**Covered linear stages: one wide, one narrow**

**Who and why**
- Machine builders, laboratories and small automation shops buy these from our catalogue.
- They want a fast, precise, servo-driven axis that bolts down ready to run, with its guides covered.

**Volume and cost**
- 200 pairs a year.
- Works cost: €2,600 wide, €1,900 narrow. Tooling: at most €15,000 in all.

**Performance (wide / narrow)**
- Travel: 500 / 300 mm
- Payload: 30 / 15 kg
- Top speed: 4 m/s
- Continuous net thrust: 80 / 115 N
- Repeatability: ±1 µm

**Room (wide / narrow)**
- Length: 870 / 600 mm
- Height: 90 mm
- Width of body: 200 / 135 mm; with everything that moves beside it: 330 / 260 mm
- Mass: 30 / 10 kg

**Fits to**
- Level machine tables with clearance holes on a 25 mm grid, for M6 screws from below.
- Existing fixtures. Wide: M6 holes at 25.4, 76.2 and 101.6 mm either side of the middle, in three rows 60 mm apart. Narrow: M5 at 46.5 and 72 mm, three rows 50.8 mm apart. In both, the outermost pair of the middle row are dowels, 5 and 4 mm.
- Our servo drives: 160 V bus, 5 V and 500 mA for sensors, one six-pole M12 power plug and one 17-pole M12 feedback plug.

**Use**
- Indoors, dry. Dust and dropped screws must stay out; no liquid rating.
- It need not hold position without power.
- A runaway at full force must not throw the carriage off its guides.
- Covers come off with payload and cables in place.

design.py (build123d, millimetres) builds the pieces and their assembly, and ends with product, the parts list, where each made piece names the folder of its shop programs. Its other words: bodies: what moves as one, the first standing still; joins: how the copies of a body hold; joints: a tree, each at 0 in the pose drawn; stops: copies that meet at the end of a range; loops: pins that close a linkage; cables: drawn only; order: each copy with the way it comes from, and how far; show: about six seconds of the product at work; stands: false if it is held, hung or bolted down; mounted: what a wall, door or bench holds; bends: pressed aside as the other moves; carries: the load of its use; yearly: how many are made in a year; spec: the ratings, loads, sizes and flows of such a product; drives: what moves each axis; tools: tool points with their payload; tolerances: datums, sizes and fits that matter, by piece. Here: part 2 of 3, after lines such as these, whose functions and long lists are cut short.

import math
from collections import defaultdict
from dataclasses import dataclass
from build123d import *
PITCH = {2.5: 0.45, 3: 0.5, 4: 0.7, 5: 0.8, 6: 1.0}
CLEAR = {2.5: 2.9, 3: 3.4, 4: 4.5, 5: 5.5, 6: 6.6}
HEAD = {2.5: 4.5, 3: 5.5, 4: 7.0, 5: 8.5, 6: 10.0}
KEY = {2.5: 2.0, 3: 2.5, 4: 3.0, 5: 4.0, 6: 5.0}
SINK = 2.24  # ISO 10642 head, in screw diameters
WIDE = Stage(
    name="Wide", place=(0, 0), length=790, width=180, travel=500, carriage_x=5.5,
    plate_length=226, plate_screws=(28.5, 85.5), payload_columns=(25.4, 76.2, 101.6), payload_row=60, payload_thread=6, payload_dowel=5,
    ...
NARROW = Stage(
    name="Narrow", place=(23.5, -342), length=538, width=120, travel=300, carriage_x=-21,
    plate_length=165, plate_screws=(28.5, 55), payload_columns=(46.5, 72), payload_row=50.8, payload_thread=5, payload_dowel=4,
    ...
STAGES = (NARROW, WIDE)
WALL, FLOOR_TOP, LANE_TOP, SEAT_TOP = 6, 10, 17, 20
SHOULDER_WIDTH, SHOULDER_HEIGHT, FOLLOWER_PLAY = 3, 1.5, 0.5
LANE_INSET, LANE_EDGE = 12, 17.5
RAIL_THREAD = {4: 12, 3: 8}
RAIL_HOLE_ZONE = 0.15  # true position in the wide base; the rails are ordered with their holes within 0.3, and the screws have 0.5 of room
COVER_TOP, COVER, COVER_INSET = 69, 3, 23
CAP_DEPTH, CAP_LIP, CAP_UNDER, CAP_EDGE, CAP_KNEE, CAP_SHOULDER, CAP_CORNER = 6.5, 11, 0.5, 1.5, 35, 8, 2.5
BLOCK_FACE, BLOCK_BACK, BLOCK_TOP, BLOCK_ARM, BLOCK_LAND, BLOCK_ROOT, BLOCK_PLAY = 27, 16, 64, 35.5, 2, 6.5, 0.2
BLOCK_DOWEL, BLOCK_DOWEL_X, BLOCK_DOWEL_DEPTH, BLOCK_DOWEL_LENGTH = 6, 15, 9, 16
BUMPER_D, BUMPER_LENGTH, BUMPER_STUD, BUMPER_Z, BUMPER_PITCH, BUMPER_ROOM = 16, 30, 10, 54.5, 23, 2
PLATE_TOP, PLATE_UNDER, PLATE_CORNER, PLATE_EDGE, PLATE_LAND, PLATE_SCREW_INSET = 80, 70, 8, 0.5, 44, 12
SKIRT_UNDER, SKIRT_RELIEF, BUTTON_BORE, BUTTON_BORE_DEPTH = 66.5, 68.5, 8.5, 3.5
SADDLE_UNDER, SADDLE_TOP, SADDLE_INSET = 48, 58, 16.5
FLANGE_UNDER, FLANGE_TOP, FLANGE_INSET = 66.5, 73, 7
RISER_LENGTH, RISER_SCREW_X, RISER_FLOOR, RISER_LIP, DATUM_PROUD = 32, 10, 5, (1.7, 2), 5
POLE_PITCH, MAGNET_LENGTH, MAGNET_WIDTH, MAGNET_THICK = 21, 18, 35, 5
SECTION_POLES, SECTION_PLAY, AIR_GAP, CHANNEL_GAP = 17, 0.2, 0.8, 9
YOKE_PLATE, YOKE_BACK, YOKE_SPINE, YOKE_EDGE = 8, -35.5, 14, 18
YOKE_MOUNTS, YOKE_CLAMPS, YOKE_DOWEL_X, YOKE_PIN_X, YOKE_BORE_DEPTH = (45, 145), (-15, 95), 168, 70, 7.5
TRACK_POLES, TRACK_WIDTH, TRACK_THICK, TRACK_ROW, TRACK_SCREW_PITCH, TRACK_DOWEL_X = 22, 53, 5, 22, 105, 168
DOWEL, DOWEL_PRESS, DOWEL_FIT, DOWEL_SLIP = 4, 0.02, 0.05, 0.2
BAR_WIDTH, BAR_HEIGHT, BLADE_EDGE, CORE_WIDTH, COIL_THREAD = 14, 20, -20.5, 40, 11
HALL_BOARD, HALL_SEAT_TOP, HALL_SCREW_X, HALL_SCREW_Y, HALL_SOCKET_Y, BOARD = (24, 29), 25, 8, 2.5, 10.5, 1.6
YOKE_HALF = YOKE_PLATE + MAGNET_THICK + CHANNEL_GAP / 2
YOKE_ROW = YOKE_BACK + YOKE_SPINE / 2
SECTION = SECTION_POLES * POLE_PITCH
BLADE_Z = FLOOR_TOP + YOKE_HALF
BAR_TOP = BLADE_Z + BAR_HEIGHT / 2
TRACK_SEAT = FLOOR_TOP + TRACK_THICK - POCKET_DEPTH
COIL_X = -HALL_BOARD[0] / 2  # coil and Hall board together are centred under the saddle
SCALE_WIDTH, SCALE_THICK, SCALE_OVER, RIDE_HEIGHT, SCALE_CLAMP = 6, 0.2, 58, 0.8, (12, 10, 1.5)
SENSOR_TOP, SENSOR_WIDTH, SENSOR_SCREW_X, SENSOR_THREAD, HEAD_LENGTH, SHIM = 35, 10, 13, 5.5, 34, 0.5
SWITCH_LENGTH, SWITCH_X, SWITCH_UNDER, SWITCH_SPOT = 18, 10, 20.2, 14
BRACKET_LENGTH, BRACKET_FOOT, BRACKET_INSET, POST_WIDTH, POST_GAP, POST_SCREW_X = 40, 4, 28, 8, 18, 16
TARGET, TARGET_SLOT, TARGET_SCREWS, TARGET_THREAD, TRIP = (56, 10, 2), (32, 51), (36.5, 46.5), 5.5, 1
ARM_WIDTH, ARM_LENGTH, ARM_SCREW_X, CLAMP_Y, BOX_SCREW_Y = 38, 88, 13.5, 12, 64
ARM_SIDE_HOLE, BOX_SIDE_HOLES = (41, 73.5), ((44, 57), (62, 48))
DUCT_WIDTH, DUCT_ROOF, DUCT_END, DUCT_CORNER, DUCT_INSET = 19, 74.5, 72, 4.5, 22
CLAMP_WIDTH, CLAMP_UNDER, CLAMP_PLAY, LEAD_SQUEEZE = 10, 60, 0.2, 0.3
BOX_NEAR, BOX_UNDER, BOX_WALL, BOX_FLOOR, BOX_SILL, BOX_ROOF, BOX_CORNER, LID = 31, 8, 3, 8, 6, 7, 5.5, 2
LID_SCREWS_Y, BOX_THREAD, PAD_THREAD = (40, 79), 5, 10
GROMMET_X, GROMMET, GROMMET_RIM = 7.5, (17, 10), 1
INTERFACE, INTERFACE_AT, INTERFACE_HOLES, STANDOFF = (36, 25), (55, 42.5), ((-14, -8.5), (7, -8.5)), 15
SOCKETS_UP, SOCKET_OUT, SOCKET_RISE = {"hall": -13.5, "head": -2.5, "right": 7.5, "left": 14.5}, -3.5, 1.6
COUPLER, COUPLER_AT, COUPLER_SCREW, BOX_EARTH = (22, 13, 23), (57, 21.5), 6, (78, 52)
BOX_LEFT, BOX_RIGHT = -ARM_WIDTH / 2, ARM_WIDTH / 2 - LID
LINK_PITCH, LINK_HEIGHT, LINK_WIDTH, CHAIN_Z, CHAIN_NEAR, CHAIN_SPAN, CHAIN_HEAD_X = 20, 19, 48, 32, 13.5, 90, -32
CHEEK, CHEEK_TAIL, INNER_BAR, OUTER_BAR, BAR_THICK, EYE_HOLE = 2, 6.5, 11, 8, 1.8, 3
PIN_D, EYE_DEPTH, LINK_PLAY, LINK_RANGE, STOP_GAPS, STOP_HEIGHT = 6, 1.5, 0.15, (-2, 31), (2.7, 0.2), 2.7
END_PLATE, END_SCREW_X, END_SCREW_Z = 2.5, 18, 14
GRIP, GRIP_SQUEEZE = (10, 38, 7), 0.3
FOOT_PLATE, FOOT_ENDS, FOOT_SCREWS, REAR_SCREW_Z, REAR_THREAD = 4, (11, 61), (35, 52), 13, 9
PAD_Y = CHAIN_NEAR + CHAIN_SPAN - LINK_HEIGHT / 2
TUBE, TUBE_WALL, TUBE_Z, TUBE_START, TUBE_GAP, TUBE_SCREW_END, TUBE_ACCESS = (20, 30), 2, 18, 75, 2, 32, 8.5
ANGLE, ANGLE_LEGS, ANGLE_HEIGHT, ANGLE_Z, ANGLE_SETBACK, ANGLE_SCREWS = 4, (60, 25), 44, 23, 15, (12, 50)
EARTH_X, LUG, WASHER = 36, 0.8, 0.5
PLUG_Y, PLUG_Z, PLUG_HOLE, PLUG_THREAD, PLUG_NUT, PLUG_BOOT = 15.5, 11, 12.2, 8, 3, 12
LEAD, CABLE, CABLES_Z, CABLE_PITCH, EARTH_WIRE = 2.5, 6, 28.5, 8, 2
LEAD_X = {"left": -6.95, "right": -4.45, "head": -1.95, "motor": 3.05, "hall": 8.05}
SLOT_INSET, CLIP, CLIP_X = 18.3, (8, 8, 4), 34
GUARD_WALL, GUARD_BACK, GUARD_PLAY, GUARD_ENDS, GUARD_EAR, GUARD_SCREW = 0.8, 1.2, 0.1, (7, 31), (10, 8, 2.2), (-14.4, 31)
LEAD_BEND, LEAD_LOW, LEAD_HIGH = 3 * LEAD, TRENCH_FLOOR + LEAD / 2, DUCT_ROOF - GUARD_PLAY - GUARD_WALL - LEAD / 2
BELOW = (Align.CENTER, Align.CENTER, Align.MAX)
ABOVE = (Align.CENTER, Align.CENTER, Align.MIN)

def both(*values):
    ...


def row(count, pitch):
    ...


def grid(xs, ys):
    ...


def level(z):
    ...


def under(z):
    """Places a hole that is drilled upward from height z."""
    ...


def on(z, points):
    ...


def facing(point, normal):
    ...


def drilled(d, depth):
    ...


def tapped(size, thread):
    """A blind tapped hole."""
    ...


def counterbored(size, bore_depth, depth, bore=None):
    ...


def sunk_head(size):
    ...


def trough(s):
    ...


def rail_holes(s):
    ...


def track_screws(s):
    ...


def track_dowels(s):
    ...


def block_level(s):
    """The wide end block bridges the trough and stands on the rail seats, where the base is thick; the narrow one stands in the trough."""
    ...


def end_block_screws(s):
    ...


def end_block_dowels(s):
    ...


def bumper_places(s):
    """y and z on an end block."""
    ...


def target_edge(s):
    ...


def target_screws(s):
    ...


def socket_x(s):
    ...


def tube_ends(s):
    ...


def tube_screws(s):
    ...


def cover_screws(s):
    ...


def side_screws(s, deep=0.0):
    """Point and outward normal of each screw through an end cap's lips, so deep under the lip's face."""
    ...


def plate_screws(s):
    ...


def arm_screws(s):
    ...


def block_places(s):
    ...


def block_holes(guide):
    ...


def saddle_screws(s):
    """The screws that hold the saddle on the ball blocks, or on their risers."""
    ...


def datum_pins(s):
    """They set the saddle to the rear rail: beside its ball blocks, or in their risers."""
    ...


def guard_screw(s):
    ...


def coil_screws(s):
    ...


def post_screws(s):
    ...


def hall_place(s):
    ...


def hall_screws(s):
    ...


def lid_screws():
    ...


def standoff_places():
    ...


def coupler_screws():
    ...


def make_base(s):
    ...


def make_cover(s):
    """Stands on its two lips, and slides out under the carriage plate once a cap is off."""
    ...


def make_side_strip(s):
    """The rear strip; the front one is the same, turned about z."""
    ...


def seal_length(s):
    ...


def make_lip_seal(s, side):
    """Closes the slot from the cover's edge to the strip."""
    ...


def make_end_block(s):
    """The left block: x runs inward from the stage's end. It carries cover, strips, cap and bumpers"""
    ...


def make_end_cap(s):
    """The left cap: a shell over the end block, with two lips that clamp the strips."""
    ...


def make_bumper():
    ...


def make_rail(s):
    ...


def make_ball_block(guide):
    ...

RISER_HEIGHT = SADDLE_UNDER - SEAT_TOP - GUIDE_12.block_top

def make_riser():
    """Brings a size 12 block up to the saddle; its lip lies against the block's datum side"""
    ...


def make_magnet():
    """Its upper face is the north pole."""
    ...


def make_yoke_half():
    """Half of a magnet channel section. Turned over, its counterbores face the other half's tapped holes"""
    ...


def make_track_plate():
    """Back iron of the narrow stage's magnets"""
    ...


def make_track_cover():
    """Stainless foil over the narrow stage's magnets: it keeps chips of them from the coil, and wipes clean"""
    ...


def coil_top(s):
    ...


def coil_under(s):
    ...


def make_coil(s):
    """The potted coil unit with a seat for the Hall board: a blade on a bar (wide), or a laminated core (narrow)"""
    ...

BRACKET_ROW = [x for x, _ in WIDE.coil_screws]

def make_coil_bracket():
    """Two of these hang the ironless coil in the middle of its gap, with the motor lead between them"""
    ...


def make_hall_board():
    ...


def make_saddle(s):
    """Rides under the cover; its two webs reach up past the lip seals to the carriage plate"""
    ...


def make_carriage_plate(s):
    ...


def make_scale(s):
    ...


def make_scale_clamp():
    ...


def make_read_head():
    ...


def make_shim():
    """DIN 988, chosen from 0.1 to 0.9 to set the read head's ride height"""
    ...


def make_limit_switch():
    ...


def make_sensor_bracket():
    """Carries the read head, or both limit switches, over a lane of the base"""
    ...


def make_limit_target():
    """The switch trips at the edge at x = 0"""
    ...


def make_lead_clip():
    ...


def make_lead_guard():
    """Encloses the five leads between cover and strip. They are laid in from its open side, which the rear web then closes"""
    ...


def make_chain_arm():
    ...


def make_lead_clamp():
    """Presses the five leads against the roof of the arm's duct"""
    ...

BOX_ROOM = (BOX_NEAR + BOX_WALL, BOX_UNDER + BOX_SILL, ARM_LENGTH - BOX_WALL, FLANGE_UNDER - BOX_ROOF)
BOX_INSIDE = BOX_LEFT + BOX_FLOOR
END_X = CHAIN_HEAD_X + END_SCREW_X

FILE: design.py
def make_drop_box():
    """Hangs under the arm, holds the interface board and the motor's plug, and pulls the chain."""
    y0, z0, y1, z1 = BOX_ROOM
    with BuildPart() as box:
        with Locations((BOX_LEFT, BOX_NEAR, BOX_UNDER)):
            Box(BOX_RIGHT - BOX_LEFT, ARM_LENGTH - BOX_NEAR, FLANGE_UNDER - BOX_UNDER, align=Align.MIN)
        with Locations((END_X, ARM_LENGTH, BOX_UNDER)):  # pad for the chain's end
            Box(GRIP[0], PAD_Y - ARM_LENGTH, LINK_WIDTH, align=(Align.CENTER, Align.MIN, Align.MIN))
        with BuildSketch(Plane.YZ.offset(BOX_INSIDE)):
            with Locations((y0, z0)):
                RectangleRounded(y1 - y0, z1 - z0, BOX_CORNER, align=Align.MIN)
        extrude(amount=ARM_WIDTH, mode=Mode.SUBTRACT)
        with BuildSketch(level(z1 - BOX_CORNER)):  # the leads come in from above
            with Locations((0, y0)):
                RectangleRounded(DUCT_WIDTH, DUCT_END - y0, DUCT_CORNER, align=(Align.CENTER, Align.MIN))
        extrude(amount=BOX_ROOF + BOX_CORNER, mode=Mode.SUBTRACT)
        with BuildSketch(Plane.XZ.offset(-ARM_LENGTH)):
            with Locations((GROMMET_X, CABLES_Z)):
                SlotOverall(*GROMMET, rotation=90)
        extrude(amount=BOX_WALL, mode=Mode.SUBTRACT)
        with Locations(on(FLANGE_UNDER, [(ARM_SCREW_X, BOX_SCREW_Y)])):
            drilled(3, BOX_ROOF)
        with Locations(on(FLANGE_UNDER, [(-ARM_SCREW_X, BOX_SCREW_Y)])):
            tapped(3, BOX_ROOF + 1)
        with Locations([facing((BOX_RIGHT, y, z), (1, 0, 0)) for y, z in lid_screws()] + [facing((BOX_INSIDE, *BOX_EARTH), (1, 0, 0))]):
            tapped(3, BOX_THREAD)
        with Locations([facing((BOX_LEFT, y, z), (-1, 0, 0)) for y, z in BOX_SIDE_HOLES]):
            tapped(3, BOX_THREAD)
        with Locations([facing((BOX_INSIDE, y, z), (1, 0, 0)) for y, z in standoff_places() + coupler_screws()]):
            tapped(2.5, BOX_THREAD)
        with Locations([facing((END_X, PAD_Y, CHAIN_Z + z), (0, 1, 0)) for z in both(END_SCREW_Z)]):
            tapped(3, PAD_THREAD)
    return box.part


def make_box_lid():
    """Flat, in the box's y and z"""
    with BuildPart() as lid:
        with BuildSketch():
            with Locations((BOX_NEAR, BOX_UNDER)):
                RectangleRounded(ARM_LENGTH - BOX_NEAR, FLANGE_UNDER - BOX_UNDER, 1, align=Align.MIN)
            with Locations(lid_screws()):
                Circle(CLEAR[3] / 2, mode=Mode.SUBTRACT)
        extrude(amount=LID)
    return lid.part


def make_interface_board():
    with BuildPart() as board:
        with BuildSketch():
            Rectangle(*INTERFACE)
            with Locations(*INTERFACE_HOLES):
                Circle(2.7 / 2, mode=Mode.SUBTRACT)
        extrude(amount=BOARD)
    return board.part


def make_standoff():
    with BuildPart() as standoff:
        with BuildSketch():
            RegularPolygon(4.5 / 2, 6, major_radius=False)
        extrude(amount=STANDOFF)
        Cylinder(2.5 / 2, 4, align=BELOW)
        with Locations((0, 0, STANDOFF)):
            tapped(2.5, 6)
    return standoff.part


def make_motor_plug():
    with BuildPart() as plug:
        Box(*COUPLER, align=ABOVE)
        chamfer(plug.edges().filter_by(Axis.X), 1)
        with Locations(on(COUPLER[2], grid(both(COUPLER_SCREW), [0]))):
            counterbored(2.5, 2, COUPLER[2])
    return plug.part


def make_grommet():
    with BuildPart() as grommet:
        with BuildSketch():
            SlotOverall(*GROMMET)
        extrude(amount=BOX_WALL)
        with BuildSketch(level(-GROMMET_RIM), level(BOX_WALL)):
            SlotOverall(*[size + 2 * GROMMET_RIM for size in GROMMET])
        extrude(amount=GROMMET_RIM)
        with Locations(grid(row(2, CABLE_PITCH), [0])):
            Hole(CABLE / 2)
    return grommet.part


def make_earth_lug(size):
    with BuildPart() as lug:
        with BuildSketch():
            Circle(size)
            Rectangle(2 * size, size, align=(Align.MIN, Align.CENTER))
            Circle(size / 2 + 0.15, mode=Mode.SUBTRACT)
        extrude(amount=LUG)
        with Locations((2 * size, 0, 0)):  # crimp barrel
            Box(size, size, 3, align=ABOVE)
    return lug.part


def make_toothed_washer(size):
    """DIN 6797 A, pressed flat."""
    with BuildPart() as washer:
        with BuildSketch():
            Circle(size)
            Circle(size / 2 + 0.15, mode=Mode.SUBTRACT)
            with PolarLocations(size, 8):
                Rectangle(size / 2, size / 4, mode=Mode.SUBTRACT)
        extrude(amount=WASHER)
    return washer.part


# ---------------------------------------------------------------- cable chain

OUTER_CHEEK = LINK_WIDTH / 2 - CHEEK
INNER_CHEEK = OUTER_CHEEK - LINK_PLAY - CHEEK
CHEEK_ROOM = LINK_HEIGHT / 2 + 0.2
PIN_LENGTH = CHEEK + EYE_DEPTH


def make_chain_link():
    """Its pins stand at x = 0 and its eyes one pitch on; the chain bends toward -y."""
    r = LINK_HEIGHT / 2
    with BuildPart() as link:
        with BuildSketch(level(INNER_CHEEK)):
            Circle(r)
            Rectangle((LINK_PITCH + INNER_BAR) / 2, LINK_HEIGHT, align=(Align.MIN, Align.CENTER))
            with Locations((LINK_PITCH, 0)):
                Circle(CHEEK_ROOM, mode=Mode.SUBTRACT)
        extrude(amount=CHEEK)
        with BuildSketch(level(OUTER_CHEEK)) as cheek:
            Polygon((CHEEK_TAIL, -CHEEK_TAIL), (LINK_PITCH, -r), (LINK_PITCH, r), (CHEEK_TAIL, CHEEK_TAIL), align=None)
            Circle(CHEEK_ROOM, mode=Mode.SUBTRACT)
            with Locations((LINK_PITCH, 0)):
                Circle(r)
        extrude(amount=CHEEK)
        with Locations((LINK_PITCH, 0, OUTER_CHEEK)):
            Cylinder((PIN_D + LINK_PLAY) / 2, EYE_DEPTH, align=ABOVE, mode=Mode.SUBTRACT)
            Cylinder(EYE_HOLE / 2, CHEEK, align=ABOVE, mode=Mode.SUBTRACT)
        with BuildSketch(level(OUTER_CHEEK)):
            add(cheek.sketch_local)
            with Locations((LINK_PITCH, 0)):
                Circle(CHEEK_ROOM, mode=Mode.SUBTRACT)
        extrude(amount=-LINK_PLAY)
        with Locations((0, 0, INNER_CHEEK)):
            Cylinder(PIN_D / 2, PIN_LENGTH, align=ABOVE)
        for side, bar, gap in zip((-1, 1), (INNER_BAR, OUTER_BAR), STOP_GAPS):
            with Locations((LINK_PITCH / 2, side * (r - BAR_THICK / 2), 0)):
                Box(bar, BAR_THICK, INNER_CHEEK, align=ABOVE)
                with Locations((0, 0, INNER_CHEEK - LINK_PLAY)):  # the stops that end the link's swing
                    Box(LINK_PITCH - 2 * gap, BAR_THICK, STOP_HEIGHT, align=BELOW)
        mirror(about=Plane.XY)
    return link.part


def make_chain_end(way):
    """End bracket: way -1 is the fixed foot, with eyes; way 1 is the moving head, with pins."""
    r, cheek = LINK_HEIGHT / 2, INNER_CHEEK if way > 0 else OUTER_CHEEK
    with BuildPart() as end:
        with BuildSketch(level(cheek)):
            Circle(r)
            with Locations((way * (END_SCREW_X + GRIP[0] / 2) / 2, 0)):
                Rectangle(END_SCREW_X + GRIP[0] / 2, LINK_HEIGHT)
        extrude(amount=CHEEK)
        with Locations((0, 0, cheek)):
            if way > 0:
                Cylinder(PIN_D / 2, PIN_LENGTH, align=ABOVE)
            else:
                Cylinder((PIN_D + LINK_PLAY) / 2, EYE_DEPTH, align=ABOVE, mode=Mode.SUBTRACT)
        with Locations((way * END_SCREW_X, -way * (r - END_PLATE / 2), 0)):
            Box(GRIP[0], END_PLATE, cheek, align=ABOVE)
        with Locations(facing((way * END_SCREW_X, -way * r, END_SCREW_Z), (0, -way, 0))):
            drilled(CLEAR[3], END_PLATE)
        mirror(about=Plane.XY)
    return end.part


def cable_grooves():
    """Along a grip, which lies with its y downward."""
    return [CHAIN_Z - CABLES_Z + v for v in row(2, CABLE_PITCH)]


def make_cable_grip():
    """Two of these clamp both cables at each end of the chain"""
    with BuildPart() as grip:
        Box(*GRIP, align=ABOVE)
        with BuildSketch(Plane.YZ):
            with Locations(grid(cable_grooves(), [GRIP[2] + GRIP_SQUEEZE])):
                Circle(CABLE / 2)
        extrude(amount=GRIP[0], both=True, mode=Mode.SUBTRACT)
        with Locations(on(GRIP[2], grid([0], both(END_SCREW_Z)))):
            drilled(CLEAR[3], GRIP[2])
    return grip.part


def foot_holes():
    """Point and normal of the holes for the base's screws and for the chain's foot."""
    return ([((x, FOOT_PLATE, REAR_SCREW_Z), (0, 1, 0)) for x in FOOT_SCREWS],
            [((END_SCREW_X, FOOT_PLATE, CHAIN_Z + z), (0, 1, 0)) for z in both(END_SCREW_Z)])


def make_fixed_bracket():
    """A flat bar on the base's rear side that holds the chain's foot"""
    with BuildPart() as bracket:
        with Locations((FOOT_ENDS[0], 0, CHAIN_Z)):
            Box(FOOT_ENDS[1] - FOOT_ENDS[0], FOOT_PLATE, LINK_WIDTH, align=(Align.MIN, Align.MIN, Align.CENTER))
        for holes, d in zip(foot_holes(), (CLEAR[4], 3)):
            with Locations([facing(*hole) for hole in holes]):
                drilled(d, FOOT_PLATE)
    return bracket.part


def make_cable_duct(s):
    """A tube that takes both cables past the drop box's sweep to the stage's end"""
    start, end = tube_ends(s)
    with BuildPart() as duct:
        with BuildSketch(Plane.YZ.offset(start)):
            with Locations((TUBE[0] / 2, TUBE_Z)):
                Rectangle(*TUBE)
                Rectangle(*[size - 2 * TUBE_WALL for size in TUBE], mode=Mode.SUBTRACT)
        extrude(amount=end - start)
        with Locations([facing((x, TUBE[0], REAR_SCREW_Z), (0, 1, 0)) for x in tube_screws(s)]):
            counterbored(4, TUBE_WALL, TUBE[0], TUBE_ACCESS)
    return duct.part


def angle_holes():
    """Point and normal of the holes for the base's screws and for the sockets."""
    return ([((ANGLE, x, REAR_SCREW_Z), (1, 0, 0)) for x in (*ANGLE_SCREWS, EARTH_X)],
            [((PLUG_Y, 0, ANGLE_Z + z), (0, -1, 0)) for z in both(PLUG_Z)])


def make_socket_bracket():
    """An angle whose long leg lies on the base, and whose short leg holds the two sockets"""
    with BuildPart() as bracket:
        with BuildSketch(level(ANGLE_Z)):
            Rectangle(ANGLE, ANGLE_LEGS[0], align=Align.MIN)
            Rectangle(ANGLE_LEGS[1], ANGLE, align=Align.MIN)
        extrude(amount=ANGLE_HEIGHT / 2, both=True)
        for holes, d in zip(angle_holes(), (CLEAR[4], PLUG_HOLE)):  # the sockets' thread is M12 x 1
            with Locations([facing(*hole) for hole in holes]):
                drilled(d, ANGLE)
    return bracket.part


def make_socket(pin, *rings):
    """M12 x 1 panel plug (IEC 61076-2), moulded onto its cable."""
    with BuildPart() as socket:
        with BuildSketch():
            RegularPolygon(15 / 2, 6, major_radius=False)
        extrude(amount=3)
        Cylinder(12 / 2, 15, align=ABOVE)
        Cylinder(12 / 2, PLUG_THREAD, align=BELOW)
        Cylinder(9 / 2, ANGLE + PLUG_BOOT, align=BELOW)
        with Locations((0, 0, 15)):
            drilled(8.4, 9)
        with Locations((0, 0, 6)):
            for radius, count in zip((2.9, 1.3), rings):
                with PolarLocations(radius, count):
                    Cylinder(pin / 2, 7, align=ABOVE)
    return socket.part


def make_socket_nut():
    with BuildPart() as nut:
        with BuildSketch():
            RegularPolygon(15 / 2, 6, major_radius=False)
            Circle(12 / 2, mode=Mode.SUBTRACT)
        extrude(amount=-PLUG_NUT)
    return nut.part


# ---------------------------------------------------------------- screws and dowels


def make_screw(standard, size, length):
    key = KEY[size] if standard == "ISO4762" else KEY[size] - 0.5
    with BuildPart() as screw:
        Cylinder(size / 2, length, align=BELOW)
        chamfer(screw.edges().sort_by(Axis.Z)[0], 0.1 * size)
        if standard == "ISO4762":
            top = size
            Cylinder(HEAD[size] / 2, top, align=ABOVE)
            chamfer(screw.edges().sort_by(Axis.Z)[-1], 0.1 * size)
        elif standard == "ISO7380":
            top = 0.55 * size
            with BuildSketch(Plane.XZ):
                with BuildLine():
                    Polyline((0.4 * size, top), (0, top), (0, 0), (0.95 * size, 0), (0.95 * size, 0.15 * top))
                    RadiusArc((0.4 * size, top), (0.95 * size, 0.15 * top), 1.2 * size)
                make_face()
            revolve(axis=Axis.Z)
        else:
            top = 0
            Cone(size / 2, SINK * size / 2, (SINK - 1) * size / 2, align=BELOW)
        with BuildSketch(level(top)):
            RegularPolygon(key / 2, 6, major_radius=False)
        extrude(amount=-0.4 * size, mode=Mode.SUBTRACT)
    return screw.part


def make_dowel(d, length):
    with BuildPart() as dowel:
        Cylinder(d / 2, length, align=ABOVE)
        chamfer(dowel.edges().filter_by(GeomType.CIRCLE), 0.4)
    return dowel.part


# ---------------------------------------------------------------- the chain's lie


def chain_turns(s, start, arc):
    """The angle at each pin, if the loop starts so many links from the foot and is arc links long."""
    gone = lambda k: min(max((k - start) / arc, 0), 1)
    return [180 * (gone(k + 0.5) - gone(k - 0.5)) for k in range(s.links + 1)]


def chain_pins(s, turns):
    """x, y and heading of each pin, from the foot to the head."""
    x, y, heading, pins = s.chain_foot_x, s.behind(CHAIN_NEAR), 180, []
    for turn in turns:
        heading -= turn
        pins.append((x, y, heading))
        x, y = x + LINK_PITCH * math.cos(math.radians(heading)), y + LINK_PITCH * math.sin(math.radians(heading))
    return pins


def chain_lie(s, carriage_x):
    """The pins' angles with which the chain reaches the carriage."""
    start, arc = s.links / 3, math.pi * CHAIN_SPAN / 2 / LINK_PITCH
    for _ in range(50):
        x, y, _ = chain_pins(s, chain_turns(s, start, arc))[-1]
        start += (x - carriage_x - CHAIN_HEAD_X) / (3 * LINK_PITCH)
        arc += (s.behind(CHAIN_NEAR + CHAIN_SPAN) - y) / LINK_PITCH
    return chain_turns(s, start, arc)


# ---------------------------------------------------------------- where each copy goes, and in what order

places, bodies, joins, bends, end_bumpers = defaultdict(list), defaultdict(list, frame=[]), [], [], defaultdict(list)
UP, DOWN, RIGHT, LEFT, BACK, FRONT = (0, 0, 1), (0, 0, -1), (1, 0, 0), (-1, 0, 0), (0, 1, 0), (0, -1, 0)
TURNED, FLIPPED = Rot(0, 0, 180), Rot(0, 180, 0)


def world(s, point, rides=False):
    x, y, z = point
    return [s.place[0] + x + rides * s.carriage_x, s.place[1] + y, z]


def body_of(s, rides):
    return f"{s.name.lower()} carriage" if rides else "frame"


def fit(s, piece, spots, rides=False, body=None):
    """Places copies of a piece on a stage's frame or carriage, and gives their names."""
    names = []
    for spot in spots:
        places[piece].append(Location(world(s, (0, 0, 0), rides)) * (spot if isinstance(spot, Location) else Location(spot)))
        names.append(f"{piece}-{len(places[piece])}")
    bodies[body or body_of(s, rides)] += names
    return names


def put(copies, way=UP, travel=60):
    return {"put": copies, "from": list(way), "travel": travel}


def group(name, first, steps, way=UP, travel=60):
    """A unit that is built aside on its first piece, and then put in."""
    return [{"group": name, "steps": [{"put": first}, *steps]}, put([f"@{name}"], way, travel)]


def bond(copies, onto, how="glue"):
    joins.extend([copy, onto, how] for copy in copies)
    return copies


def poles(s, xs, z):
    """Magnets whose undersides lie at z: north and south face up in turn, all along the stage."""
    south = Pos(0, 0, MAGNET_THICK) * FLIPPED
    return fit(s, "Magnet", [Pos(x, 0, z) * (south if math.floor(x / POLE_PITCH) % 2 else Pos()) for x in xs])


def magnet_channel(s):
    """Each section is pinned and screwed shut while it is empty; its magnets then slide in singly, unlike poles facing over the gap."""
    steps = []
    for number, middle in enumerate(both(SECTION / 2), 1):
        lower, upper = Pos(middle, 0, FLOOR_TOP), Pos(middle, 0, FLOOR_TOP + 2 * YOKE_HALF) * FLIPPED
        halves, xs = fit(s, "Yoke half", [lower, upper]), [middle + x for x in row(SECTION_POLES, POLE_PITCH)]
        pins = [bond(fit(s, "Dowel 4x12", [at * Pos(YOKE_PIN_X, YOKE_ROW, YOKE_HALF - 6)]), half, "press") for at, half in zip((lower, upper), halves)]
        screws = [fit(s, "Cap screw M5x20", [at * spot for spot in under(YOKE_BORE_DEPTH)(grid(YOKE_CLAMPS, [YOKE_ROW]))]) for at in (lower, upper)]
        magnets = [bond(poles(s, xs, z), half) for z, half in zip((FLOOR_TOP + YOKE_PLATE, BLADE_Z + CHANNEL_GAP / 2), halves)]
        steps += group(f"channel section {number}", halves[:1], [
            put(pins[0]), *group(f"upper half {number}", halves[1:], [put(pins[1], DOWN)]), put(screws[1]), put(screws[0], DOWN),
            put(magnets[0], BACK), put(magnets[1], BACK)])
    return steps + [put(fit(s, "Cap screw M5x35", on(FLOOR_TOP + 2 * YOKE_HALF - YOKE_BORE_DEPTH, track_screws(s))))]


def magnet_track(s):
    plate = fit(s, "Track plate", [(0, 0, FLOOR_TOP)])
    magnets = bond(poles(s, row(TRACK_POLES, POLE_PITCH), TRACK_SEAT), plate[0])
    foil = fit(s, "Track cover", [(0, 0, TRACK_SEAT + MAGNET_THICK)])
    return [*group("magnet track", plate, [put(bond(magnets, foil[0])), put(foil)]),
            put(fit(s, "Cap screw M3x12", on(FLOOR_TOP + TRACK_THICK, track_screws(s))))]


def chassis(s):
    """Base, rails, magnets and scale. The rear rail is pressed to its shoulder, and the front one is set parallel to it with a dial gauge."""
    guide, base, lane = s.guide, fit(s, f"{s.name} base", [(0, 0, 0)]), s.inside(LANE_INSET)
    dowels = fit(s, "Dowel 4x32" if s is WIDE else "Dowel 4x12", on(2, track_dowels(s)))
    rail_screws = on(SEAT_TOP + guide.height - guide.bore_depth, grid(rail_holes(s), both(s.rail_y)))
    return [
        put(base), put(bond(dowels, base[0], "press")),
        put(fit(s, f"{s.name} rail", on(SEAT_TOP, grid([0], both(s.rail_y))))),
        put(fit(s, f"Cap screw M{guide.screw}x{guide.screw_length}", rail_screws)),
        *(magnet_channel(s) if s is WIDE else magnet_track(s)),
        put(bond(fit(s, f"{s.name} scale", [(0, lane, LANE_TOP)]), base[0])),
    ]


def carriage(s):
    """The ball blocks go onto the rails singly, and the coil is laid in on plastic shims. The saddle comes down on them,
    set to the rear blocks by its pins; the front blocks are tightened where their rail holds them, and the shims are drawn out."""
    ride = lambda piece, spots: fit(s, piece, spots, rides=True)
    saddle, seat, lane = ride(f"{s.name} saddle", [(0, 0, 0)]), SADDLE_TOP - sunk_head(4), s.inside(LANE_INSET)
    blocks = ride(f"{s.name} ball block", on(SEAT_TOP, block_places(s)))
    steps = [put(blocks[::2], LEFT, s.length / 2), put(blocks[1::2], RIGHT, s.length / 2)]
    if s is NARROW:
        risers = [Pos(x, y, SADDLE_UNDER - RISER_HEIGHT) * (Pos() if y > 0 else TURNED) for x, y in block_places(s)]
        steps += [put(ride("Riser", risers)), put(ride("Cap screw M3x8", [at * Pos(*p, RISER_FLOOR) for at in risers for p in block_holes(s.guide)]))]
    steps += group(f"{s.name} motor", ride(f"{s.name} coil", [(0, 0, 0)]), [
        put(ride("Hall board", on(HALL_SEAT_TOP, [hall_place(s)]))),
        put(ride("Cap screw M2.5x5", on(HALL_SEAT_TOP + BOARD, hall_screws(s))))], RIGHT, s.length)
    if s is WIDE:
        steps.append(put(ride("Coil bracket", [(COIL_X + x, s.lead_y, BAR_TOP) for x in both(sum(BRACKET_ROW) / 2)])))
    aside = [put(bond(ride("Dowel 4x12", on(SADDLE_UNDER - DATUM_PROUD, datum_pins(s))), saddle[0], "press"), DOWN)]
    rear, front = Pos(0, lane, SENSOR_TOP), Pos(0, -lane, SENSOR_TOP) * TURNED
    head = [put(ride("Shim", [rear * Pos(x, 0, -SHIM) for x in both(SENSOR_SCREW_X)]), DOWN), put(ride("Read head", [rear * Pos(0, 0, -SHIM)]), DOWN)]
    switches = [put(ride("Limit switch", [front * turn * Pos(SWITCH_X, 0) for turn in (Pos(), TURNED)]), DOWN)]
    for name, at, units in (("encoder", rear, head), ("limits", front, switches)):
        screws = ride("Cap screw M3x8", [at * Pos(x, 0, BRACKET_FOOT) for x in both(SENSOR_SCREW_X)])
        aside += group(f"{s.name} {name}", ride("Sensor bracket", [at]), [*units, put(screws)], DOWN)
    aside.append(put(ride("Cap screw M3x12", on(SADDLE_TOP - sunk_head(3), post_screws(s)))))
    return steps + [
        *group(f"{s.name} saddle", saddle, aside),
        put(ride("Cap screw M4x10" if s is WIDE else "Cap screw M4x12", on(seat, saddle_screws(s)))),
        put(ride("Cap screw M4x25" if s is WIDE else "Cap screw M4x12", on(seat, coil_screws(s)))),
        put(bond(ride("Lead clip", [(CLIP_X, s.hall_y + HALL_SOCKET_Y, SADDLE_TOP)]), saddle[0])),
        put(ride("Lead guard", [(0, s.behind(0), 0)])), put(ride("Sunk screw M3x8", on(SADDLE_TOP + GUARD_EAR[2], [guard_screw(s)])))]


def ends_of(s):
    return Pos(-s.length / 2, 0), Pos(s.length / 2, 0) * TURNED


def travel_ends(s):
    """Limit targets, scale clamps, end blocks and bumpers; then the carriage plate."""
    lane = s.inside(LANE_INSET)
    clamps = on(LANE_TOP, grid(both(s.travel / 2 + SCALE_OVER - SCALE_CLAMP[0] / 2), [lane]))
    dowels = on(block_level(s) - BLOCK_DOWEL_LENGTH / 2, end_block_dowels(s))
    steps = [put(fit(s, "Limit target", [Pos(target_edge(s), -lane, LANE_TOP), Pos(-target_edge(s), -lane, LANE_TOP) * TURNED])),
             put(fit(s, "Button screw M3x6", on(LANE_TOP + TARGET[2], target_screws(s)))),
             put(bond(fit(s, "Scale clamp", clamps), f"{s.name} base-1")),
             put(bond(fit(s, "Dowel 6x16", dowels), f"{s.name} base-1", "press")), put(fit(s, f"{s.name} end block", ends_of(s)), UP, 80),
             put(fit(s, "Cap screw M6x35", on(s.stop_seat, end_block_screws(s))), UP, 80)]
    for end, inward in zip(ends_of(s), (RIGHT, LEFT)):
        bumpers = fit(s, "Bumper", [end * facing((BLOCK_BACK, *p), RIGHT) for p in bumper_places(s)])
        end_bumpers[s].append(bumpers[0])
        steps.append({"put": bumpers, "path": [[15 * inward[0], 0, 0], [0, 0, 40]]})
    return steps + [put(fit(s, f"{s.name} carriage plate", [Pos()], rides=True)), *top_screws(s, plate_screws(s))]


def covers(s):
    """Strips, cover and caps go on last, and come off with the payload and the cables in place."""
    cover = fit(s, f"{s.name} cover", [Pos()])
    front, rear = (bond(fit(s, f"{s.name} {side} seal", [Pos()]), cover[0]) for side in ("front", "rear"))
    bends.extend([[*front, f"{s.name} saddle-1"], [*rear, f"{s.name} saddle-1"], [*rear, f"Lead guard-{len(places['Lead guard'])}"]])
    steps = [put(fit(s, f"{s.name} side strip", [Pos(), TURNED]), RIGHT, s.length + 10),
             *group(f"{s.name} cover with seals", cover, [put(front, FRONT), put(rear, BACK)], RIGHT, s.length + 10),
             put(fit(s, "Sunk screw M4x14", on(COVER_TOP, cover_screws(s))))]
    for end, way in zip(ends_of(s), (-1, 1)):
        steps.append(put(fit(s, f"{s.name} end cap", [end]), (way, 0, 0), 30))
        for screws in (side_screws(s)[:2], side_screws(s)[2:]):
            _, y, z = screws[0][1]
            steps.append(put(fit(s, "Button screw M4x8", [end * facing(*screw) for screw in screws]), (0, -way * y, z), 30))
    return steps


def top_screws(s, points):
    """They bond the plate to earth: by bare countersinks, or by toothed washers in the counterbores."""
    seat = PLATE_TOP - BUTTON_BORE_DEPTH
    stack = [("Sunk screw M4x12", PLATE_TOP)] if s is WIDE else [("Toothed washer M4", seat), ("Button screw M4x10", seat + WASHER)]
    return [put(fit(s, piece, on(z, points), rides=True)) for piece, z in stack]


def cable_grips(s, x, y, screw, rides):
    """Two grips and their screws, on a chain end whose plate lies against y."""
    inner = Plane((x, y + END_PLATE, CHAIN_Z), x_dir=RIGHT, z_dir=BACK).location
    grips = fit(s, "Cable grip", [inner, inner * Pos(0, 0, 2 * GRIP[2]) * FLIPPED], rides)
    screws = fit(s, screw, [inner * Pos(0, v, 2 * GRIP[2]) for v in both(END_SCREW_Z)], rides)
    return [put(grips[:1], BACK, 25), put(grips[1:], BACK, 25), put(screws, BACK, 30)]


def earth_joint(s, lug, size, length, at, way, rides):
    stack = ((lug, 0), (f"Toothed washer M{size}", LUG), (f"Cap screw M{size}x{length}", LUG + WASHER))
    return [put(fit(s, piece, [at * Pos(0, 0, height)], rides), way) for piece, height in stack]

def services(s):
    """Brackets, duct, arm, drop box and chain. The leads are laid in the open arm; clamp and box then close it from below."""
    side, foot, end = (Pos(x, s.behind(0)) for x in (0, s.chain_foot_x, socket_x(s)))
    ride = lambda piece, spots: fit(s, piece, [side * spot for spot in spots], rides=True)
    flat = lambda x, points: [Plane.YZ.offset(x).location * Pos(*p) for p in points]
    black = lambda y: ride("Black screw M3x20", [Pos(x, y, PLATE_TOP) for x in both(ARM_SCREW_X)])
    pins = chain_pins(s, chain_lie(s, s.carriage_x))
    lug = end * Plane((-EARTH_X, ANGLE, REAR_SCREW_Z), x_dir=UP, z_dir=BACK).location
    power, feedback = (end * facing((0, PLUG_Y, ANGLE_Z + z), RIGHT) for z in both(PLUG_Z))
    duct_seats = [side * facing((x, TUBE_WALL, REAR_SCREW_Z), BACK) for x in tube_screws(s)]
    steps = [
        put(fit(s, "Socket bracket", [end * Rot(0, 0, 90)]), BACK),
        put(fit(s, "Button screw M4x10", [end * facing((-x, ANGLE, REAR_SCREW_Z), BACK) for x in ANGLE_SCREWS]), BACK),
        *earth_joint(s, "Base earth lug", 4, 12, lug, BACK, False),
        put(fit(s, "Power socket", [power]) + fit(s, "Feedback socket", [feedback]), RIGHT, 30),
        put(fit(s, "Socket nut", [at * Pos(0, 0, -ANGLE) for at in (power, feedback)]), LEFT, 15),
        put(fit(s, f"{s.name} cable duct", [side]), BACK),
        put(fit(s, "Toothed washer M4", duct_seats), BACK),  # they lock the screws on the tube's thin wall
        put(fit(s, "Button screw M4x10", [at * Pos(0, 0, WASHER) for at in duct_seats]), BACK),
        put(fit(s, "Fixed bracket", [foot]), BACK),
        put(fit(s, "Button screw M4x10", [foot * facing(*hole) for hole in foot_holes()[0]]), BACK),
        put(ride("Chain arm", [Pos()]), BACK), *top_screws(s, arm_screws(s)),
        put(ride("Lead clamp", [Pos(0, CLAMP_Y)]), DOWN, 15), put(black(CLAMP_Y)),
        put(fit(s, "Chain foot", [Pos(*pins[0][:2], CHAIN_Z) * TURNED]), BACK),
        *cable_grips(s, s.chain_foot_x + END_SCREW_X, s.behind(FOOT_PLATE), "Cap screw M3x20", False)]
    box, board = ride("Drop box", [Pos()]), BOX_INSIDE + STANDOFF
    grommet = ride("Grommet", [Plane((GROMMET_X, ARM_LENGTH - BOX_WALL, CABLES_Z), x_dir=UP, z_dir=BACK).location])
    inside = [
        put(bond(grommet, box[0], "snap"), BACK, 20),
        *earth_joint(s, "Carriage earth lug", 3, 5, side * flat(BOX_INSIDE, [BOX_EARTH])[0] * Rot(0, 0, -90), RIGHT, True),
        put(ride("Motor plug", flat(BOX_INSIDE, [COUPLER_AT])), RIGHT),
        put(ride("Cap screw M2.5x25", flat(BOX_INSIDE + COUPLER[2] - 2, coupler_screws())), RIGHT),
        put(ride("Standoff", flat(BOX_INSIDE, standoff_places())), RIGHT),
        put(ride("Interface board", flat(board, [INTERFACE_AT])), RIGHT),
        put(ride("Cap screw M2.5x5", flat(board + BOARD, standoff_places())), RIGHT)]
    steps += [*group(f"{s.name} box", box, inside, DOWN), put(black(BOX_SCREW_Y)),
              put(ride("Chain head", [Pos(CHAIN_HEAD_X, CHAIN_NEAR + CHAIN_SPAN, CHAIN_Z)]), BACK, 30),
              *cable_grips(s, END_X, s.behind(PAD_Y), "Cap screw M3x25", True)]
    for k, (x, y, heading) in enumerate(pins[:-1]):
        steps.append({"put": fit(s, "Chain link", [Location((x, y, CHAIN_Z), (0, 0, heading))], body=link_body(s, k)), "in_place": "opened"})
    return steps + [put(ride("Box lid", flat(BOX_RIGHT, [(0, 0)])), RIGHT), put(ride("Button screw M3x6", flat(BOX_RIGHT + LID, lid_screws())), RIGHT)]


def link_body(s, k):
    return f"{s.name.lower()} link {k + 1}"


order = [step for s in STAGES for stage in (chassis, carriage, travel_ends, services, covers) for step in stage(s)]

if __name__ == "__main__":
    copies = lambda name, piece: [at * piece for at in places[name]]
    assembly = Compound(children=[
        *copies("Wide base", make_base(WIDE)),  # Wide base
        *copies("Wide cover", make_cover(WIDE)),  # Wide cover
        *copies("Wide side strip", make_side_strip(WIDE)),  # Wide side strip
        *copies("Wide front seal", make_lip_seal(WIDE, -1)),  # Wide front seal
        *copies("Wide rear seal", make_lip_seal(WIDE, 1)),  # Wide rear seal
        *copies("Wide cable duct", make_cable_duct(WIDE)),  # Wide cable duct
        *copies("Wide end block", make_end_block(WIDE)),  # Wide end block
        *copies("Wide end cap", make_end_cap(WIDE)),  # Wide end cap
        *copies("Wide saddle", make_saddle(WIDE)),  # Wide saddle
        *copies("Wide carriage plate", make_carriage_plate(WIDE)),  # Wide carriage plate
        *copies("Wide rail", make_rail(WIDE)),  # Wide rail
        *copies("Wide ball block", make_ball_block(WIDE.guide)),  # Wide ball block
        *copies("Wide coil", make_coil(WIDE)),  # Wide coil
        *copies("Wide scale", make_scale(WIDE)),  # Wide scale
        *copies("Yoke half", make_yoke_half()),  # Yoke half
        *copies("Coil bracket", make_coil_bracket()),  # Coil bracket
        *copies("Narrow base", make_base(NARROW)),  # Narrow base
        *copies("Narrow cover", make_cover(NARROW)),  # Narrow cover
        *copies("Narrow side strip", make_side_strip(NARROW)),  # Narrow side strip
        *copies("Narrow front seal", make_lip_seal(NARROW, -1)),  # Narrow front seal
        *copies("Narrow rear seal", make_lip_seal(NARROW, 1)),  # Narrow rear seal
        *copies("Narrow cable duct", make_cable_duct(NARROW)),  # Narrow cable duct
        *copies("Narrow end block", make_end_block(NARROW)),  # Narrow end block
        *copies("Narrow end cap", make_end_cap(NARROW)),  # Narrow end cap
        *copies("Narrow saddle", make_saddle(NARROW)),  # Narrow saddle
        *copies("Narrow carriage plate", make_carriage_plate(NARROW)),  # Narrow carriage plate
        *copies("Narrow rail", make_rail(NARROW)),  # Narrow rail
        *copies("Narrow ball block", make_ball_block(NARROW.guide)),  # Narrow ball block
        *copies("Narrow coil", make_coil(NARROW)),  # Narrow coil
        *copies("Narrow scale", make_scale(NARROW)),  # Narrow scale
        *copies("Track plate", make_track_plate()),  # Track plate
        *copies("Track cover", make_track_cover()),  # Track cover
        *copies("Riser", make_riser()),  # Riser
        *copies("Magnet", make_magnet()),  # Magnet
        *copies("Hall board", make_hall_board()),  # Hall board
        *copies("Bumper", make_bumper()),  # Bumper
        *copies("Scale clamp", make_scale_clamp()),  # Scale clamp
        *copies("Read head", make_read_head()),  # Read head
        *copies("Limit switch", make_limit_switch()),  # Limit switch
        *copies("Limit target", make_limit_target()),  # Limit target
        *copies("Sensor bracket", make_sensor_bracket()),  # Sensor bracket
        *copies("Lead clip", make_lead_clip()),  # Lead clip
        *copies("Lead guard", make_lead_guard()),  # Lead guard
        *copies("Shim", make_shim()),  # Shim
        *copies("Chain arm", make_chain_arm()),  # Chain arm
        *copies("Lead clamp", make_lead_clamp()),  # Lead clamp
        *copies("Drop box", make_drop_box()),  # Drop box
        *copies("Box lid", make_box_lid()),  # Box lid
        *copies("Interface board", make_interface_board()),  # Interface board
        *copies("Standoff", make_standoff()),  # Standoff
        *copies("Motor plug", make_motor_plug()),  # Motor plug
        *copies("Grommet", make_grommet()),  # Grommet
        *copies("Carriage earth lug", make_earth_lug(3)),  # Carriage earth lug
        *copies("Base earth lug", make_earth_lug(4)),  # Base earth lug
        *copies("Toothed washer M3", make_toothed_washer(3)),  # Toothed washer M3
        *copies("Toothed washer M4", make_toothed_washer(4)),  # Toothed washer M4
        *copies("Chain link", make_chain_link()),  # Chain link
        *copies("Chain foot", make_chain_end(-1)),  # Chain foot
        *copies("Chain head", make_chain_end(1)),  # Chain head
        *copies("Cable grip", make_cable_grip()),  # Cable grip
        *copies("Fixed bracket", make_fixed_bracket()),  # Fixed bracket
        *copies("Socket bracket", make_socket_bracket()),  # Socket bracket
        *copies("Power socket", make_socket(1, 6)),  # Power socket
        *copies("Feedback socket", make_socket(0.6, 11, 6)),  # Feedback socket
        *copies("Socket nut", make_socket_nut()),  # Socket nut
        *copies("Dowel 4x12", make_dowel(DOWEL, 12)),  # Dowel 4x12
        *copies("Dowel 4x32", make_dowel(DOWEL, 32)),  # Dowel 4x32
        *copies("Dowel 6x16", make_dowel(BLOCK_DOWEL, BLOCK_DOWEL_LENGTH)),  # Dowel 6x16
        *copies("Cap screw M2.5x5", make_screw("ISO4762", 2.5, 5)),  # Cap screw M2.5x5
        *copies("Cap screw M2.5x25", make_screw("ISO4762", 2.5, 25)),  # Cap screw M2.5x25
        *copies("Cap screw M3x5", make_screw("ISO4762", 3, 5)),  # Cap screw M3x5
        *copies("Cap screw M3x8", make_screw("ISO4762", 3, 8)),  # Cap screw M3x8
        *copies("Cap screw M3x10", make_screw("ISO4762", 3, 10)),  # Cap screw M3x10
        *copies("Cap screw M3x12", make_screw("ISO4762", 3, 12)),  # Cap screw M3x12
        *copies("Cap screw M3x20", make_screw("ISO4762", 3, 20)),  # Cap screw M3x20
        *copies("Cap screw M3x25", make_screw("ISO4762", 3, 25)),  # Cap screw M3x25
        *copies("Cap screw M4x10", make_screw("ISO4762", 4, 10)),  # Cap screw M4x10
        *copies("Cap screw M4x12", make_screw("ISO4762", 4, 12)),  # Cap screw M4x12
        *copies("Cap screw M4x20", make_screw("ISO4762", 4, 20)),  # Cap screw M4x20
        *copies("Cap screw M4x25", make_screw("ISO4762", 4, 25)),  # Cap screw M4x25
        *copies("Cap screw M5x20", make_screw("ISO4762", 5, 20)),  # Cap screw M5x20
        *copies("Cap screw M5x35", make_screw("ISO4762", 5, 35)),  # Cap screw M5x35
        *copies("Cap screw M6x35", make_screw("ISO4762", 6, 35)),  # Cap screw M6x35
        *copies("Button screw M3x6", make_screw("ISO7380", 3, 6)),  # Button screw M3x6
        *copies("Button screw M4x8", make_screw("ISO7380", 4, 8)),  # Button screw M4x8
        *copies("Button screw M4x10", make_screw("ISO7380", 4, 10)),  # Button screw M4x10
        *copies("Sunk screw M3x8", make_screw("ISO10642", 3, 8)),  # Sunk screw M3x8
        *copies("Sunk screw M4x12", make_screw("ISO10642", 4, 12)),  # Sunk screw M4x12
        *copies("Sunk screw M4x14", make_screw("ISO10642", 4, 14)),  # Sunk screw M4x14
        *copies("Black screw M3x20", make_screw("ISO10642", 3, 20)),  # Black screw M3x20
    ])


# ---------------------------------------------------------------- the product

BLACK, ALLOY, PROFILE = "black anodised", "aluminium 6061-T6", "aluminium 6063-T6"
STANDARDS = {"Cap": "ISO4762", "Button": "ISO7380", "Sunk": "ISO10642", "Black": "ISO10642", "Dowel": "ISO2338"}
BLACKENED = ("Black screw M3x20", "Cap screw M6x35")  # the M6 take the bumpers' blow, and are class 12.9
CHAIN = "cable chain, pitch 20, 15 x 40 inside, R38"
PAYLOAD, LOAD, SPEED = {"Wide": 30, "Narrow": 15}, {"Wide": 660, "Narrow": 1040}, 4000
RATED, PEAK, FRICTION = {"Wide": 87, "Narrow": 120}, {"Wide": 300, "Narrow": 240}, {"Wide": 7, "Narrow": 5}  # the peaks are estimates


def made(name, material=ALLOY, finish=BLACK):
    return {name: {"folder": name.lower().replace(" ", "_"), "material": material, "finish": finish}}


def bought(name, what, material, finish, grams, threads=()):
    return {name: {"bought": what, "material": material, "finish": finish, "grams": grams, "threads": list(threads)}}


def thread(size, point, length, male=False, pitch=None):
    x, y, z = point
    return {"male": male, "d": size, "pitch": pitch or PITCH[size], "from": [x, y, z], "to": [x, y, z - length]}


def stage_pieces(s, rail_grams, block_grams, coil, coil_grams):
    guide, steel = f"recirculating ball linear guide, size {s.guide.width}, preloaded", "bearing steel 100Cr6"
    seal, seal_grams = f"self-adhesive lip seal 8 x 6.5, PTFE-coated lip, {seal_length(s):.0f} mm", round(seal_length(s) / 100)
    coil_threads = [thread(4, p, COIL_THREAD) for p in on(coil_top(s), coil_screws(s))]
    coil_threads += [thread(2.5, p, HALL_SEAT_TOP - coil_under(s)) for p in on(HALL_SEAT_TOP, hall_screws(s))]
    return {
        **made(f"{s.name} base", PROFILE), **made(f"{s.name} cover", PROFILE), **made(f"{s.name} side strip", "stainless steel 304", "stainless steel"),
        **made(f"{s.name} end block", finish="aluminium"), **made(f"{s.name} end cap"), **made(f"{s.name} saddle"), **made(f"{s.name} carriage plate"),
        **made(f"{s.name} cable duct", PROFILE),
        **bought(f"{s.name} front seal", seal, "rubber NBR", "black rubber", seal_grams), **bought(f"{s.name} rear seal", seal, "rubber NBR", "black rubber", seal_grams),
        **bought(f"{s.name} rail", guide, steel, "steel", rail_grams),
        **bought(f"{s.name} ball block", guide, steel, "steel", block_grams,
                 [thread(s.guide.screw, p, s.guide.block_thread) for p in on(s.guide.block_top, block_holes(s.guide))]),
        **bought(f"{s.name} coil", coil, "copper", "copper", coil_grams, coil_threads),
        **bought(f"{s.name} scale", f"adhesive steel tape scale, 20 um pitch, with index, {s.travel + 2 * SCALE_OVER} mm",
                 "stainless steel 304", "brass", round(s.travel / 100)),
    }


SOCKET_THREAD = [thread(12, (0, 0, 0), PLUG_THREAD, male=True, pitch=1)]
pieces = {
    **stage_pieces(WIDE, 1060, 180, "ironless linear motor coil, 3 phases, 87 N at 2.4 A, 300 N peak, with thermistor", 300),
    **stage_pieces(NARROW, 315, 54, "iron-core linear motor coil, 3 phases, 120 N at 3 A, 240 N peak, with thermistor", 800),
    **made("Yoke half", "mild steel S235", "nickel"), **made("Track plate", "mild steel S235", "nickel"), **made("Coil bracket"), **made("Riser"),
    **made("Sensor bracket"), **made("Limit target", "mild steel S235", "zinc steel"),
    **made("Chain arm"), **made("Lead clamp"), **made("Drop box"), **made("Box lid", "aluminium 5052-H32"),
    **made("Cable grip", "acetal (POM)", "black plastic"), **made("Fixed bracket", PROFILE), **made("Socket bracket", PROFILE),
    **made("Lead guard", "PA12", "black plastic"), **made("Track cover", "stainless steel 304", "stainless steel"),
    **made("Hall board", "FR4", "green plastic"), **made("Interface board", "FR4", "green plastic"),
    **bought("Magnet", "NdFeB N42 block magnet 35 x 18 x 5, nickel plated", "NdFeB", "chrome", 23.6),
    **bought("Bumper", "polyurethane bumper 16 x 30, 90 Shore A, with M5 stud", "TPU", "#d9a520 plastic", 9, [thread(5, (0, 0, 0), BUMPER_STUD, male=True)]),
    **bought("Scale clamp", "bonded end clamp for 6 mm tape scale", "stainless steel 304", "stainless steel", 1),
    **bought("Read head", "optical encoder read head, 0.5 um, RS-422 outputs that open on a fault, screened lead, 5 V 150 mA", "zinc", "aluminium", 20,
             [thread(3, (x, 0, 0), SENSOR_THREAD) for x in both(SENSOR_SCREW_X)]),
    **bought("Limit switch", "inductive proximity sensor, 2.5 mm, NPN normally closed, 5 to 24 V", "PBT-GF30", "#e07818 plastic", 5,
             [thread(3, (SENSOR_SCREW_X - SWITCH_X, 0, 0), SENSOR_THREAD)]),
    **bought("Lead clip", "adhesive cable clip for 2.5 mm", "PA6", "white plastic", 0.3),
    **bought("Shim", "shim ring DIN 988 3 x 6 x 0.5", "stainless steel 304", "stainless steel", 0.08),
    **bought("Socket nut", "lock nut M12 x 1, 15 across flats", "brass C360", "nickel", 2, [thread(12, (0, 0, 0), PLUG_NUT, pitch=1)]),
    **bought("Standoff", "hexagon standoff M2.5 x 15, male and female", "brass C360", "brass", 1.8,
             [thread(2.5, (0, 0, 0), 4, male=True), thread(2.5, (0, 0, STANDOFF), 6)]),
    **bought("Motor plug", "keyed 6-pole connector, plug and socket, 250 V 9 A", "PA6-GF30 V0", "white plastic", 8),
    **bought("Grommet", "split grommet for two 6 mm cables", "rubber EPDM", "black rubber", 1),
    **bought("Carriage earth lug", "ring terminal M3", "copper", "tin", 0.5), **bought("Base earth lug", "ring terminal M4", "copper", "tin", 0.8),
    **bought("Toothed washer M3", "toothed lock washer DIN 6797 A 3.2", "stainless spring steel 301", "stainless steel", 0.06),
    **bought("Toothed washer M4", "toothed lock washer DIN 6797 A 4.3", "stainless spring steel 301", "stainless steel", 0.1),
    **bought("Chain link", CHAIN, "PA6-GF30", "black plastic", 6), **bought("Chain foot", CHAIN, "PA6-GF30", "black plastic", 5),
    **bought("Chain head", CHAIN, "PA6-GF30", "black plastic", 5),
    **bought("Power socket", "M12 panel connector, M-coded, 5 poles and earth, 630 V 8 A", "brass C360", "nickel", 16, SOCKET_THREAD),
    **bought("Feedback socket", "M12 panel connector, A-coded, 17 poles", "brass C360", "nickel", 16, SOCKET_THREAD),
    **{name: {"bought": f"{STANDARDS[name.split()[0]]} {name.split()[-1]}", "finish": "blackened steel" if name in BLACKENED else "stainless steel"}
       for name in places if name.split()[0] in STANDARDS},
}


def axis_of(s):
    return f"{s.name.lower()} x"


def pin_of(s, k):
    return f"{s.name.lower()} chain {k + 1}"


def stroke(s):
    reach = s.length / 2 - BLOCK_BACK - BUMPER_LENGTH - s.saddle_length / 2
    return [-reach - s.carriage_x, reach - s.carriage_x]


joints, loops, stops = [], [], []
for s in STAGES:
    turns = chain_lie(s, s.carriage_x)
    pins = [world(s, (x, y, CHAIN_Z)) for x, y, _ in chain_pins(s, turns)]
    joints.append({"name": axis_of(s), "type": "slide", "on": "frame", "moves": body_of(s, True),
                   "at": world(s, (0, 0, SADDLE_UNDER), True), "axis": RIGHT, "range": stroke(s)})
    joints += [{"name": pin_of(s, k), "type": "hinge", "on": link_body(s, k - 1) if k else "frame", "moves": link_body(s, k), "at": pins[k], "axis": DOWN,
                "range": [end - turns[k] for end in LINK_RANGE], "limp": True} for k in range(s.links)]
    loops.append({"between": [link_body(s, s.links - 1), body_of(s, True)], "at": pins[-1], "axis": UP})
    stops += [{"joint": axis_of(s), "at": end, "between": [f"{s.name} saddle-1", bumper]} for bumper, end in zip(end_bumpers[s], stroke(s))]


def base_tolerances(s):
    """The datums are the rear rail's seat, its shoulder and the base's left end; the rail holes are drilled in the seats' set-up."""
    shoulder = trough(s) + SHOULDER_WIDTH
    datums = [(0, s.rail_y, SEAT_TOP), (0, shoulder, SEAT_TOP + SHOULDER_HEIGHT / 2), (CAP_DEPTH - s.length / 2, 0, FLOOR_TOP / 2)]
    holes = on(SEAT_TOP - RAIL_THREAD[s.guide.screw] / 2, grid(rail_holes(s), both(s.rail_y)))
    return {"general": "ISO 2768-mK", "datums": datums, "features": [{"at": at, "d": s.guide.screw, "position": RAIL_HOLE_ZONE} for at in holes]}


def leads(s):
    """The five leads from the saddle to the drop box, as points with their headings."""
    bend, lane, slot = LEAD_BEND, s.inside(LANE_INSET), s.inside(SLOT_INSET)
    low, high, top = LEAD_LOW, DUCT_ROOF - LEAD / 2, SADDLE_TOP + LEAD / 2 + 0.1
    hall_x, hall_y = hall_place(s)[0], s.hall_y + HALL_SOCKET_Y
    mouth = BOX_INSIDE + STANDOFF + BOARD + SOCKET_RISE
    for name, x in LEAD_X.items():
        if name == "motor":
            way = [((x, s.lead_y, coil_top(s)), UP)] + [((x, s.lead_y, low - bend), UP)] * (s is WIDE) + [((x, s.lead_y + bend, low), BACK)]
        elif name == "hall":
            way = [((hall_x, hall_y, HALL_SEAT_TOP + BOARD + SOCKET_RISE), UP), ((hall_x, hall_y, top - bend), UP), ((hall_x - bend, hall_y, top), LEFT),
                   ((x + bend, hall_y, top), LEFT), ((x, hall_y + bend, (top + low) / 2), (0, 1, -0.5)),
                   ((x, s.inside(GUARD_ENDS[1]), low), BACK)]
        elif name == "head":
            way = [((x, lane, SENSOR_TOP - SHIM), UP), ((x, slot, SADDLE_UNDER + LEAD), UP)]
        else:
            out = 4 if name == "right" else -4
            way = [((out, -lane, SENSOR_TOP), UP), ((out, bend - lane, SENSOR_TOP + bend), BACK), ((out, 3 * bend - lane, low), BACK),
                   ((x, 6 * bend - lane, low), BACK)]
            way.insert(2, ((out, 2 * bend - lane, (SENSOR_TOP + bend + low) / 2), (0, 0.2, 1)))
        way += [((x, slot - bend, low), BACK)] * (name != "head")
        way += [((x, slot, low + bend), UP), ((x, slot, LEAD_HIGH - bend), UP), ((x, slot + bend, LEAD_HIGH), BACK), ((x, s.inside(GUARD_ENDS[0]), LEAD_HIGH), BACK),
                ((x, s.behind(CLAMP_Y - CLAMP_WIDTH / 2), high), BACK)]
        if name == "motor":
            y = s.behind(BOX_ROOM[0] + 0.7 * LEAD)
            way += [((x, y - bend, high), BACK), ((x, y, high - bend), DOWN), ((x, y, COUPLER_AT[1] + bend), DOWN), ((x, y + bend, COUPLER_AT[1]), BACK),
                    ((x, s.behind(COUPLER_AT[0] - COUPLER[0] / 2), COUPLER_AT[1]), BACK)]
        else:
            y = s.behind(INTERFACE_AT[0] + SOCKETS_UP[name])
            way += [((x, y - 3.7 * bend, high), BACK)] * (name != "hall")
            way += [((mouth, y - bend, high), BACK), ((mouth, y, high - bend), DOWN), ((mouth, y, INTERFACE_AT[1] + INTERFACE[1] / 2), DOWN)]
        yield {"d": LEAD, "finish": "black rubber", "through": [[body_of(s, True), world(s, p, True), list(d)] for p, d in way]}


def chain_cables(s):
    """Power below and feedback above, from the sockets through duct and chain into the drop box; then the two earth wires."""
    pins, foot, bend = chain_pins(s, chain_lie(s, s.carriage_x)), s.chain_foot_x, 3 * CABLE
    fixed = lambda p, d: ["frame", world(s, p), list(d)]
    rides = lambda p, d: [body_of(s, True), world(s, p, True), list(d)]
    near, far, boot = s.behind(CHAIN_NEAR), s.behind(CHAIN_NEAR + CHAIN_SPAN), socket_x(s) - ANGLE - PLUG_BOOT
    plug = (GROMMET_X, s.behind(COUPLER_AT[0] + COUPLER[0] / 2), COUPLER_AT[1] + 2)
    board = (GROMMET_X, s.behind(INTERFACE_AT[0] + INTERFACE[0] / 2), INTERFACE_AT[1] + SOCKET_OUT)
    for way, end in ((-1, plug), (1, board)):
        z = CABLES_Z + way * CABLE_PITCH / 2
        through = [fixed((boot, s.behind(PLUG_Y), ANGLE_Z + way * PLUG_Z), LEFT),
                   *[fixed((x, near, TUBE_Z + way * CABLE_PITCH / 2 + CABLE / 2), LEFT) for x in reversed(tube_ends(s))],
                   fixed((foot + END_SCREW_X + GRIP[0], near, z), LEFT), fixed((foot + LINK_PITCH / 2, near, z), LEFT)]
        through += [[link_body(s, k), world(s, ((a[0] + b[0]) / 2, (a[1] + b[1]) / 2, z)), [(b[0] - a[0]) / LINK_PITCH, (b[1] - a[1]) / LINK_PITCH, 0]]
                    for k, (a, b) in enumerate(zip(pins, pins[1:]))]
        through += [rides((CHAIN_HEAD_X + LINK_PITCH / 2, far, z), RIGHT), rides((GROMMET_X - bend, far, z), RIGHT),
                    rides((GROMMET_X, far - bend, z), FRONT), rides(end, FRONT)]
        yield {"d": CABLE, "finish": "black rubber", "through": through}
    yield {"d": EARTH_WIRE, "finish": "#9ab52a plastic", "through": [
        fixed((socket_x(s) - EARTH_X, s.behind(ANGLE + 1.5), REAR_SCREW_Z + 10), UP), fixed((socket_x(s) - EARTH_X + 8, s.behind(ANGLE + 3), ANGLE_Z + 6), RIGHT),
        fixed((boot + 2, s.behind(PLUG_Y - 2), ANGLE_Z - PLUG_Z + 4), (0.5, 0.3, -1))]}
    yield {"d": EARTH_WIRE, "finish": "#9ab52a plastic", "through": [
        rides((BOX_INSIDE + 1.5, s.behind(BOX_EARTH[0]), BOX_EARTH[1] - 7.5), DOWN), rides((BOX_INSIDE + 4, s.behind(BOX_EARTH[0]), COUPLER_AT[1] + 10), DOWN),
        rides((BOX_INSIDE + 4, plug[1], COUPLER_AT[1]), FRONT)]}


def show(frames=120, seconds=7.2):
    rest = {s: chain_lie(s, s.carriage_x) for s in STAGES}
    for frame in range(1, frames + 1):
        phase, move = math.pi * (frame / frames * 2 - math.sin(2 * math.pi * frame / frames) / math.pi / 2), {}
        for s, way in zip(STAGES, (-1, 1)):
            swing = way * math.sin(phase)
            x = s.carriage_x * (1 - abs(swing)) + swing * s.travel / 2
            turns = chain_lie(s, x)
            move[axis_of(s)] = round(x - s.carriage_x, 3)
            move.update({pin_of(s, k): round(turns[k] - rest[s][k], 3) for k in range(1, s.links - 1)})
        yield {"move": move, "seconds": seconds / frames, "steady": True}
